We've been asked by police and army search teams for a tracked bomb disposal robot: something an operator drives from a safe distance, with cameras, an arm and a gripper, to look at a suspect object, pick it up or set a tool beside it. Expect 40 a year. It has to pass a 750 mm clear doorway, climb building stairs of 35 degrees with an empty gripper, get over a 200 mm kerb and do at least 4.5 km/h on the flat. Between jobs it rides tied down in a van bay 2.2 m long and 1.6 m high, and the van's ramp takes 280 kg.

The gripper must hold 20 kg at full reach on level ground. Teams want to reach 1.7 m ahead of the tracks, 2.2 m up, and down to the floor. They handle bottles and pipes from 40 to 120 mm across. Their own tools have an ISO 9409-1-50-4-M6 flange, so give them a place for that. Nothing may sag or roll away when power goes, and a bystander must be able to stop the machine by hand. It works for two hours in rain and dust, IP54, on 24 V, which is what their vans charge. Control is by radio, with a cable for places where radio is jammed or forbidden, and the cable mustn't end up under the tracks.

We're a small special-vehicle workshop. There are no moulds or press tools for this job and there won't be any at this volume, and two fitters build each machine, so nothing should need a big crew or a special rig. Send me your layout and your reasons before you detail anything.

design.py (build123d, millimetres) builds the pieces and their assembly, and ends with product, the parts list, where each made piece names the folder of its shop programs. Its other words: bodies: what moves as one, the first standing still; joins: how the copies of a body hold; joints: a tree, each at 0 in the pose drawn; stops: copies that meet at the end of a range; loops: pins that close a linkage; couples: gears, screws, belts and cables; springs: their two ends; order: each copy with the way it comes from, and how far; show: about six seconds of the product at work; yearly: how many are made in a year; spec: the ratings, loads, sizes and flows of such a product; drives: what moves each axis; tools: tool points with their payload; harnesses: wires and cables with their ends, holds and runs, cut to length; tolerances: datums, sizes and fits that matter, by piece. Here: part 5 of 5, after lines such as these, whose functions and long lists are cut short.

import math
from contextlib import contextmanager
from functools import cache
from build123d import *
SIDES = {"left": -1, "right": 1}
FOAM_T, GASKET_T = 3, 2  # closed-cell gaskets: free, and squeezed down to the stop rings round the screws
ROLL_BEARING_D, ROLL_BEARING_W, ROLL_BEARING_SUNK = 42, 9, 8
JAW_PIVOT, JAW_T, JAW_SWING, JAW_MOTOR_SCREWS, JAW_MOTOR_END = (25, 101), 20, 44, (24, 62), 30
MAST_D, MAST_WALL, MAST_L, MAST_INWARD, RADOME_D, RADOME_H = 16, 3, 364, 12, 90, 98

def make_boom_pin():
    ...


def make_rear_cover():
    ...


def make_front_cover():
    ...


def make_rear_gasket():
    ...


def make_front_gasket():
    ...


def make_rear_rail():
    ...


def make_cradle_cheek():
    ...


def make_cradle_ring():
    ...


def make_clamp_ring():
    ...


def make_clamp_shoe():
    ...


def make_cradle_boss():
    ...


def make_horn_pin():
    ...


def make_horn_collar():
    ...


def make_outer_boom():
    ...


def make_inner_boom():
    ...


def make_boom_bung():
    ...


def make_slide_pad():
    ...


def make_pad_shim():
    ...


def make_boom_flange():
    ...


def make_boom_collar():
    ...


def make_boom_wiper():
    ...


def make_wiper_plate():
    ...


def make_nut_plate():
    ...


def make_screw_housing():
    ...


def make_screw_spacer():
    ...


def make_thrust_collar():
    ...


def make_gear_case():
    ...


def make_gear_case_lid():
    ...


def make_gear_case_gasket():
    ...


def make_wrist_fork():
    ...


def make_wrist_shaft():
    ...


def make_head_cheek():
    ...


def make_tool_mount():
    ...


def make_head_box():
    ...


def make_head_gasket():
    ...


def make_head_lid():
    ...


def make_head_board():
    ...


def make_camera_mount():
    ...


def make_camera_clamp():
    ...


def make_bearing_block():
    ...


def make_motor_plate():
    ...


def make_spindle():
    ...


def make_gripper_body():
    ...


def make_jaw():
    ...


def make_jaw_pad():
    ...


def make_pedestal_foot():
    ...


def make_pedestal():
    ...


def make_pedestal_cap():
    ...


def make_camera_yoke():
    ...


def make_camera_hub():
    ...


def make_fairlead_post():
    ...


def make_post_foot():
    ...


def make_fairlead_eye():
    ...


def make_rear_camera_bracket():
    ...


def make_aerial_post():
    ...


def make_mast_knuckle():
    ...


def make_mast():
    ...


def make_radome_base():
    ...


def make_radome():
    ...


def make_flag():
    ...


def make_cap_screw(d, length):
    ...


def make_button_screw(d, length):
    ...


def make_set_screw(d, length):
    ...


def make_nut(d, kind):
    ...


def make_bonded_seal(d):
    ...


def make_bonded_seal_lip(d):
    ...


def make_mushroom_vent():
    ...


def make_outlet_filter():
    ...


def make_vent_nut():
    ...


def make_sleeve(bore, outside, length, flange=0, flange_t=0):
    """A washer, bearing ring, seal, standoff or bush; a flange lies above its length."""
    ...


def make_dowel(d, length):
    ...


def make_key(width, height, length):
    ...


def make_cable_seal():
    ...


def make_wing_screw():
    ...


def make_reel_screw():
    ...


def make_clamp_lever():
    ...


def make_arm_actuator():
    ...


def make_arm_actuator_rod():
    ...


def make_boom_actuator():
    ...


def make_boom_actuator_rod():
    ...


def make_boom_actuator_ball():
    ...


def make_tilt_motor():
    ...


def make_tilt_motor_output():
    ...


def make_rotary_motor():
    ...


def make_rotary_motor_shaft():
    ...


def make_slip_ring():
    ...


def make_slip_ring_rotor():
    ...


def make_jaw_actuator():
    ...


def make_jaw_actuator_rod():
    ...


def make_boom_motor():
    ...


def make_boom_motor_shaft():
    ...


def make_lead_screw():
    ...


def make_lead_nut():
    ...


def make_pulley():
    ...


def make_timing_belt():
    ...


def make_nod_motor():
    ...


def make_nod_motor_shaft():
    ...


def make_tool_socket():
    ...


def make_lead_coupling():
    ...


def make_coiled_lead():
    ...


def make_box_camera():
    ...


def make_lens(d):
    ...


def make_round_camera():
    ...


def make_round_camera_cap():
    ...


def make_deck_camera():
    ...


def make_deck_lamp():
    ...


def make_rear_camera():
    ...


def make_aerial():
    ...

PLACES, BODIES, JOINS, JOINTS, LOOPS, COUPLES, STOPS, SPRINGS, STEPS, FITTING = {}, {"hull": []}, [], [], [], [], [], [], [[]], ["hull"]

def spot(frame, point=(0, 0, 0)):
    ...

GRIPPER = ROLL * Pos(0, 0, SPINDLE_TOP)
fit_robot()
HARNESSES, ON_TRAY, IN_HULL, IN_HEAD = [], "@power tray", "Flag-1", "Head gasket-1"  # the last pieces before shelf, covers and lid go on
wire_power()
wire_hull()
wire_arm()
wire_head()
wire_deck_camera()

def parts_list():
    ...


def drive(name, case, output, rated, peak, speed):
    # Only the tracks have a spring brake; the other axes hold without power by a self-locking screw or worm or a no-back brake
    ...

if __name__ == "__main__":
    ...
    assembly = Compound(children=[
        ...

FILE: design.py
        *[place * make_reel_screw() for place in PLACES["Reel screw"]],  # Reel screw
        *[place * make_arm_actuator() for place in PLACES["Arm actuator"]],  # Arm actuator
        *[place * make_arm_actuator_rod() for place in PLACES["Arm actuator rod"]],  # Arm actuator rod
        *[place * make_outer_boom() for place in PLACES["Outer boom"]],  # Outer boom
        *[place * make_boom_flange() for place in PLACES["Boom flange"]],  # Boom flange
        *[place * make_cradle_cheek() for place in PLACES["Cradle cheek"]],  # Cradle cheek
        *[place * make_cradle_ring() for place in PLACES["Cradle ring"]],  # Cradle ring
        *[place * make_clamp_ring() for place in PLACES["Clamp ring"]],  # Clamp ring
        *[place * make_clamp_shoe() for place in PLACES["Clamp shoe"]],  # Clamp shoe
        *[place * make_cradle_boss() for place in PLACES["Cradle boss"]],  # Cradle boss
        *[place * make_cap_screw(6, 18) for place in PLACES["Cap screw M6x18, thread lock"]],  # Cap screw M6x18, thread lock
        *[place * make_boom_collar() for place in PLACES["Boom collar"]],  # Boom collar
        *[place * make_set_screw(5, 8) for place in PLACES["Set screw M5x8, thread lock"]],  # Set screw M5x8, thread lock
        *[place * make_clamp_lever() for place in PLACES["Clamp lever"]],  # Clamp lever
        *[place * make_pad_shim() for place in PLACES["Pad shim"]],  # Pad shim
        *[place * make_slide_pad() for place in PLACES["Slide pad"]],  # Slide pad
        *[place * make_inner_boom() for place in PLACES["Inner boom"]],  # Inner boom
        *[place * make_nut_plate() for place in PLACES["Nut plate"]],  # Nut plate
        *[place * make_boom_bung() for place in PLACES["Boom bung"]],  # Boom bung
        *[place * make_lead_nut() for place in PLACES["Lead nut"]],  # Lead nut
        *[place * make_cap_screw(4, 12) for place in PLACES["Cap screw M4x12, thread lock"]],  # Cap screw M4x12, thread lock
        *[place * make_screw_housing() for place in PLACES["Screw housing"]],  # Screw housing
        *[place * make_sleeve(18.5, 32, 10) for place in PLACES["Bearing 7201 outer"]],  # Bearing 7201 outer
        *[place * make_sleeve(12, 18.4, 10) for place in PLACES["Bearing 7201 inner"]],  # Bearing 7201 inner
        *[place * make_lead_screw() for place in PLACES["Lead screw"]],  # Lead screw
        *[place * make_thrust_collar() for place in PLACES["Thrust collar"]],  # Thrust collar
        *[place * make_screw_spacer() for place in PLACES["Screw spacer"]],  # Screw spacer
        *[place * make_gear_case() for place in PLACES["Gear case"]],  # Gear case
        *[place * make_cap_screw(6, 80) for place in PLACES["Cap screw M6x80, thread lock"]],  # Cap screw M6x80, thread lock
        *[place * make_boom_motor() for place in PLACES["Boom motor"]],  # Boom motor
        *[place * make_boom_motor_shaft() for place in PLACES["Boom motor shaft"]],  # Boom motor shaft
        *[place * make_sleeve(5.3, 10, 1) for place in PLACES["Motor washer"]],  # Motor washer
        *[place * make_cap_screw(5, 16) for place in PLACES["Cap screw M5x16, thread lock"]],  # Cap screw M5x16, thread lock
        *[place * make_key(4, 4, 18) for place in PLACES["Key 4x4x18"]],  # Key 4x4x18
        *[place * make_pulley() for place in PLACES["Pulley"]],  # Pulley
        *[place * make_nut(10, "plain") for place in PLACES["Plain nut M10, thread lock"]],  # Plain nut M10, thread lock
        *[place * make_timing_belt() for place in PLACES["Timing belt"]],  # Timing belt
        *[place * make_gear_case_gasket() for place in PLACES["Gear case gasket"]],  # Gear case gasket
        *[place * make_sleeve(4.2, 6, GASKET_T) for place in PLACES["Small gasket stop"]],  # Small gasket stop
        *[place * make_gear_case_lid() for place in PLACES["Gear case lid"]],  # Gear case lid
        *[place * make_button_screw(4, 12) for place in PLACES["Button screw M4x12, thread lock"]],  # Button screw M4x12, thread lock
        *[place * make_boom_wiper() for place in PLACES["Boom wiper"]],  # Boom wiper
        *[place * make_wiper_plate() for place in PLACES["Wiper plate"]],  # Wiper plate
        *[place * make_wrist_fork() for place in PLACES["Wrist fork"]],  # Wrist fork
        *[place * make_cap_screw(8, 60) for place in PLACES["Cap screw M8x60"]],  # Cap screw M8x60
        *[place * make_boom_pin() for place in PLACES["Boom pin"]],  # Boom pin
        *[place * make_boom_actuator() for place in PLACES["Boom actuator"]],  # Boom actuator
        *[place * make_boom_actuator_rod() for place in PLACES["Boom actuator rod"]],  # Boom actuator rod
        *[place * make_boom_actuator_ball() for place in PLACES["Boom actuator ball"]],  # Boom actuator ball
        *[place * make_horn_collar() for place in PLACES["Horn collar"]],  # Horn collar
        *[place * make_horn_pin() for place in PLACES["Horn pin"]],  # Horn pin
        *[place * make_lead_coupling() for place in PLACES["Lead coupling"]],  # Lead coupling
        *[place * make_coiled_lead() for place in PLACES["Coiled lead"]],  # Coiled lead
        *[place * make_tilt_motor() for place in PLACES["Tilt motor"]],  # Tilt motor
        *[place * make_tilt_motor_output() for place in PLACES["Tilt motor output"]],  # Tilt motor output
        *[place * make_wrist_shaft() for place in PLACES["Wrist shaft"]],  # Wrist shaft
        *[place * make_key(8, 7, 45) for place in PLACES["Key 8x7x45"]],  # Key 8x7x45
        *[place * make_dowel(6, 16) for place in PLACES["Wrist dowel"]],  # Wrist dowel
        *[place * make_head_cheek() for place in PLACES["Head cheek"]],  # Head cheek
        *[place * make_camera_clamp() for place in PLACES["Camera clamp"]],  # Camera clamp
        *[place * make_bearing_block() for place in PLACES["Bearing block"]],  # Bearing block
        *[place * make_sleeve(30.1, ROLL_BEARING_D, ROLL_BEARING_W) for place in PLACES["Bearing 6905 outer"]],  # Bearing 6905 outer
        *[place * make_sleeve(25, 30, ROLL_BEARING_W) for place in PLACES["Bearing 6905 inner"]],  # Bearing 6905 inner
        *[place * make_slip_ring() for place in PLACES["Slip ring"]],  # Slip ring
        *[place * make_slip_ring_rotor() for place in PLACES["Slip ring rotor"]],  # Slip ring rotor
        *[place * make_spindle() for place in PLACES["Spindle"]],  # Spindle
        *[place * make_motor_plate() for place in PLACES["Motor plate"]],  # Motor plate
        *[place * make_rotary_motor() for place in PLACES["Rotary motor"]],  # Rotary motor
        *[place * make_rotary_motor_shaft() for place in PLACES["Rotary motor shaft"]],  # Rotary motor shaft
        *[place * make_gripper_body() for place in PLACES["Gripper body"]],  # Gripper body
        *[place * make_sleeve(5, 8, 16) for place in PLACES["Long lead bush"]],  # Long lead bush
        *[place * make_jaw_actuator() for place in PLACES["Jaw actuator"]],  # Jaw actuator
        *[place * make_jaw_actuator_rod() for place in PLACES["Jaw actuator rod"]],  # Jaw actuator rod
        *[place * make_button_screw(4, 10) for place in PLACES["Button screw M4x10, thread lock"]],  # Button screw M4x10, thread lock
        *[place * make_jaw() for place in PLACES["Jaw"]],  # Jaw
        *[place * make_jaw_pad() for place in PLACES["Jaw pad"]],  # Jaw pad
        *[place * make_dowel(8, 32) for place in PLACES["Jaw pivot"]],  # Jaw pivot
        *[place * make_dowel(6, 20) for place in PLACES["Cross pin"]],  # Cross pin
        *[place * make_round_camera() for place in PLACES["Round camera"]],  # Round camera
        *[place * make_round_camera_cap() for place in PLACES["Round camera cap"]],  # Round camera cap
        *[place * make_lens(52) for place in PLACES["Round camera lens"]],  # Round camera lens
        *[place * make_cap_screw(4, 20) for place in PLACES["Cap screw M4x20, thread lock"]],  # Cap screw M4x20, thread lock
        *[place * make_tool_mount() for place in PLACES["Tool mount"]],  # Tool mount
        *[place * make_cap_screw(6, 16) for place in PLACES["Cap screw M6x16, thread lock"]],  # Cap screw M6x16, thread lock
        *[place * make_wing_screw() for place in PLACES["Wing screw"]],  # Wing screw
        *[place * make_head_box() for place in PLACES["Head box"]],  # Head box
        *[place * make_head_board() for place in PLACES["Head board"]],  # Head board
        *[place * make_tool_socket() for place in PLACES["Tool socket"]],  # Tool socket
        *[place * make_head_gasket() for place in PLACES["Head gasket"]],  # Head gasket
        *[place * make_head_lid() for place in PLACES["Head lid"]],  # Head lid
        *[place * make_camera_mount() for place in PLACES["Camera mount"]],  # Camera mount
        *[place * make_box_camera() for place in PLACES["Box camera"]],  # Box camera
        *[place * make_lens(56) for place in PLACES["Box camera lens"]],  # Box camera lens
        *[place * make_bonded_seal(6) for place in PLACES["Bonded seal M6"]],  # Bonded seal M6
        *[place * make_bonded_seal_lip(6) for place in PLACES["Bonded seal lip M6"]],  # Bonded seal lip M6
        *[place * make_cap_screw(6, 45) for place in PLACES["Cap screw M6x45, thread lock"]],  # Cap screw M6x45, thread lock
        *[place * make_cable_seal() for place in PLACES["Cable seal"]],  # Cable seal
        *[place * make_pedestal_foot() for place in PLACES["Pedestal foot"]],  # Pedestal foot
        *[place * make_cap_screw(6, 30) for place in PLACES["Cap screw M6x30, thread lock"]],  # Cap screw M6x30, thread lock
        *[place * make_pedestal() for place in PLACES["Pedestal"]],  # Pedestal
        *[place * make_pedestal_cap() for place in PLACES["Pedestal cap"]],  # Pedestal cap
        *[place * make_button_screw(5, 12) for place in PLACES["Button screw M5x12, thread lock"]],  # Button screw M5x12, thread lock
        *[place * make_button_screw(5, 10) for place in PLACES["Button screw M5x10, thread lock"]],  # Button screw M5x10, thread lock
        *[place * make_camera_yoke() for place in PLACES["Camera yoke"]],  # Camera yoke
        *[place * make_sleeve(5, 8, 12) for place in PLACES["Short lead bush"]],  # Short lead bush
        *[place * make_sleeve(8.05, 10, 5.5, 15, 1) for place in PLACES["Camera bush"]],  # Camera bush
        *[place * make_deck_camera() for place in PLACES["Deck camera"]],  # Deck camera
        *[place * make_lens(46) for place in PLACES["Deck camera lens"]],  # Deck camera lens

        *[place * make_camera_hub() for place in PLACES["Camera hub"]],  # Camera hub
        *[place * make_button_screw(3, 8) for place in PLACES["Button screw M3x8, thread lock"]],  # Button screw M3x8, thread lock
        *[place * make_nod_motor_shaft() for place in PLACES["Nod motor shaft"]],  # Nod motor shaft
        *[place * make_nod_motor() for place in PLACES["Nod motor"]],  # Nod motor
        *[place * make_cap_screw(4, 30) for place in PLACES["Cap screw M4x30, thread lock"]],  # Cap screw M4x30, thread lock
        *[place * make_dowel(8, 20) for place in PLACES["Camera trunnion"]],  # Camera trunnion
        *[place * make_set_screw(4, 6) for place in PLACES["Set screw M4x6, thread lock"]],  # Set screw M4x6, thread lock
        *[place * make_deck_lamp() for place in PLACES["Deck lamp"]],  # Deck lamp
        *[place * make_lens(42) for place in PLACES["Deck lamp lens"]],  # Deck lamp lens
        *[place * make_rear_rail() for place in PLACES["Rear rail"]],  # Rear rail
        *[place * make_aerial_post() for place in PLACES["Aerial post"]],  # Aerial post
        *[place * make_cap_screw(10, 30) for place in PLACES["Cap screw M10x30, thread lock"]],  # Cap screw M10x30, thread lock
        *[place * make_post_foot() for place in PLACES["Post foot"]],  # Post foot
        *[place * make_fairlead_post() for place in PLACES["Fairlead post"]],  # Fairlead post
        *[place * make_fairlead_eye() for place in PLACES["Fairlead eye"]],  # Fairlead eye
        *[place * make_dowel(4, 35) for place in PLACES["Fairlead pin"]],  # Fairlead pin
        *[place * make_rear_camera_bracket() for place in PLACES["Rear camera bracket"]],  # Rear camera bracket
        *[place * make_rear_camera() for place in PLACES["Rear camera"]],  # Rear camera
        *[place * make_lens(30) for place in PLACES["Rear camera lens"]],  # Rear camera lens
        *[place * make_mast_knuckle() for place in PLACES["Mast knuckle"]],  # Mast knuckle
        *[place * make_cap_screw(8, 45) for place in PLACES["Cap screw M8x45, thread lock"]],  # Cap screw M8x45, thread lock
        *[place * make_mast() for place in PLACES["Mast"]],  # Mast
        *[place * make_sleeve(MAST_D - 0.4, 20, 40, 25, 6) for place in PLACES["Mast ferrule"]],  # Mast ferrule
        *[place * make_radome_base() for place in PLACES["Radome base"]],  # Radome base
        *[place * make_aerial() for place in PLACES["Aerial"]],  # Aerial
        *[place * make_radome() for place in PLACES["Radome"]],  # Radome
        *[place * make_flag() for place in PLACES["Flag"]],  # Flag
        *[place * make_rear_cover() for place in PLACES["Rear cover"]],  # Rear cover
        *[place * make_rear_gasket() for place in PLACES["Rear gasket"]],  # Rear gasket
        *[place * make_sleeve(5.3, 10, GASKET_T) for place in PLACES["Large gasket stop"]],  # Large gasket stop
        *[place * make_cap_screw(5, 14) for place in PLACES["Cap screw M5x14, thread lock"]],  # Cap screw M5x14, thread lock
        *[place * make_front_cover() for place in PLACES["Front cover"]],  # Front cover
        *[place * make_front_gasket() for place in PLACES["Front gasket"]],  # Front gasket
        *[place * make_mushroom_vent() for place in PLACES["Mushroom vent"]],  # Mushroom vent
        *[place * make_outlet_filter() for place in PLACES["Outlet filter"]],  # Outlet filter
        *[place * make_vent_nut() for place in PLACES["Mushroom vent nut"]],  # Mushroom vent nut
    ])

product = {
    "name": "Tracked bomb disposal robot",
    "yearly": 40,
    "pieces": parts_list(),
    "bodies": BODIES,
    "joins": JOINS,
    "joints": JOINTS,
    "loops": LOOPS,
    "couples": COUPLES,
    "stops": STOPS,
    "springs": SPRINGS,
    "drives": [
        *[drive(f"{side} track", f"Track motor-{k}", f"Track motor output-{k}", 45, 105, 960) for k, side in enumerate(SIDES, 1)],
        # An actuator has one force, 6 kN: rated is its torque on the shortest lever of the range, peak on the longest
        *[drive(f"{side} lean", f"Lean actuator-{k}", f"Lean actuator rod-{k}", 700, 840, 5) for k, side in enumerate(SIDES, 1)],
        drive("arm", "Arm actuator-1", "Arm actuator rod-1", 950, 2000, 4),  # the left and right actuators together, run in step by their potentiometers
        drive("boom", "Boom actuator-1", "Boom actuator rod-1", 540, 1050, 4),
        drive("extend", "Boom motor-1", "Boom motor shaft-1", 1500, 2500, 30),  # 3 N m give 1600 at the greased screw; the pads' friction takes 1000 at full reach and load
        drive("tilt", "Tilt motor-1", "Tilt motor output-1", 120, 140, 10),  # 0.16 N m x 1800 x 0.44, at 2.6 A; the peak is the bridge's 2.9 A, and the gear bears 160
        drive("wrist roll", "Rotary motor-1", "Rotary motor shaft-1", 15, 25, 48),
        drive("grip", "Jaw actuator-1", "Jaw actuator rod-1", 2000, 2000, 2),
        drive("camera pan", "Rotary motor-2", "Rotary motor shaft-2", 15, 25, 40),
        drive("camera tilt", "Nod motor-1", "Nod motor shaft-1", 3.5, 5, 24),
    ],
    # With the payload at full reach the robot stands on 15 degrees at lean 0 and would tip past lean 43. As on a crane, the controller keeps to a load chart from the axes' positions,
    # the actuators' currents and the inclinometer: past 1.8 m of reach it stops the lean at 15
    "tools": [{"on": "Jaw pad-1", "at": spot(GRIPPER, (0, 0, JAW_PIVOT[1] + 93)), "payload_kg": 20}],
    "tolerances": {"together": [["Anchor bracket", "Hull side"], ["Arm bracket", "Deck frame"], ["Arm bracket", "Backing plate"], ["Deck frame", "Backing plate"], ["Wrist fork", "Wrist shaft"]]},
    "harnesses": HARNESSES,
    "order": STEPS[0],
    "show": [
        {"move": {"left track": 360, "right track": 360, "camera pan": -40}, "seconds": 1.5},
        {"move": {"arm": 55, "boom": 30, "tilt": -10, "camera pan": 0, "camera tilt": -15}, "seconds": 1.5},
        {"move": {"extend": 200, "tilt": -35, "wrist roll": 90, "grip": 20}, "seconds": 1.2},
        {"move": {"grip": 6}, "seconds": 0.5},
        {"move": {"arm": 20, "boom": 40, "extend": 0, "tilt": -20, "wrist roll": 0, "camera tilt": 25}, "seconds": 1.5},
    ],
    "spec": {"grams": 250000, "size": [650, None, 1420], "volts": 24, "watts": 600, "run_hours": 2, "ip": 54, "use": "vehicle, outdoor"},
}
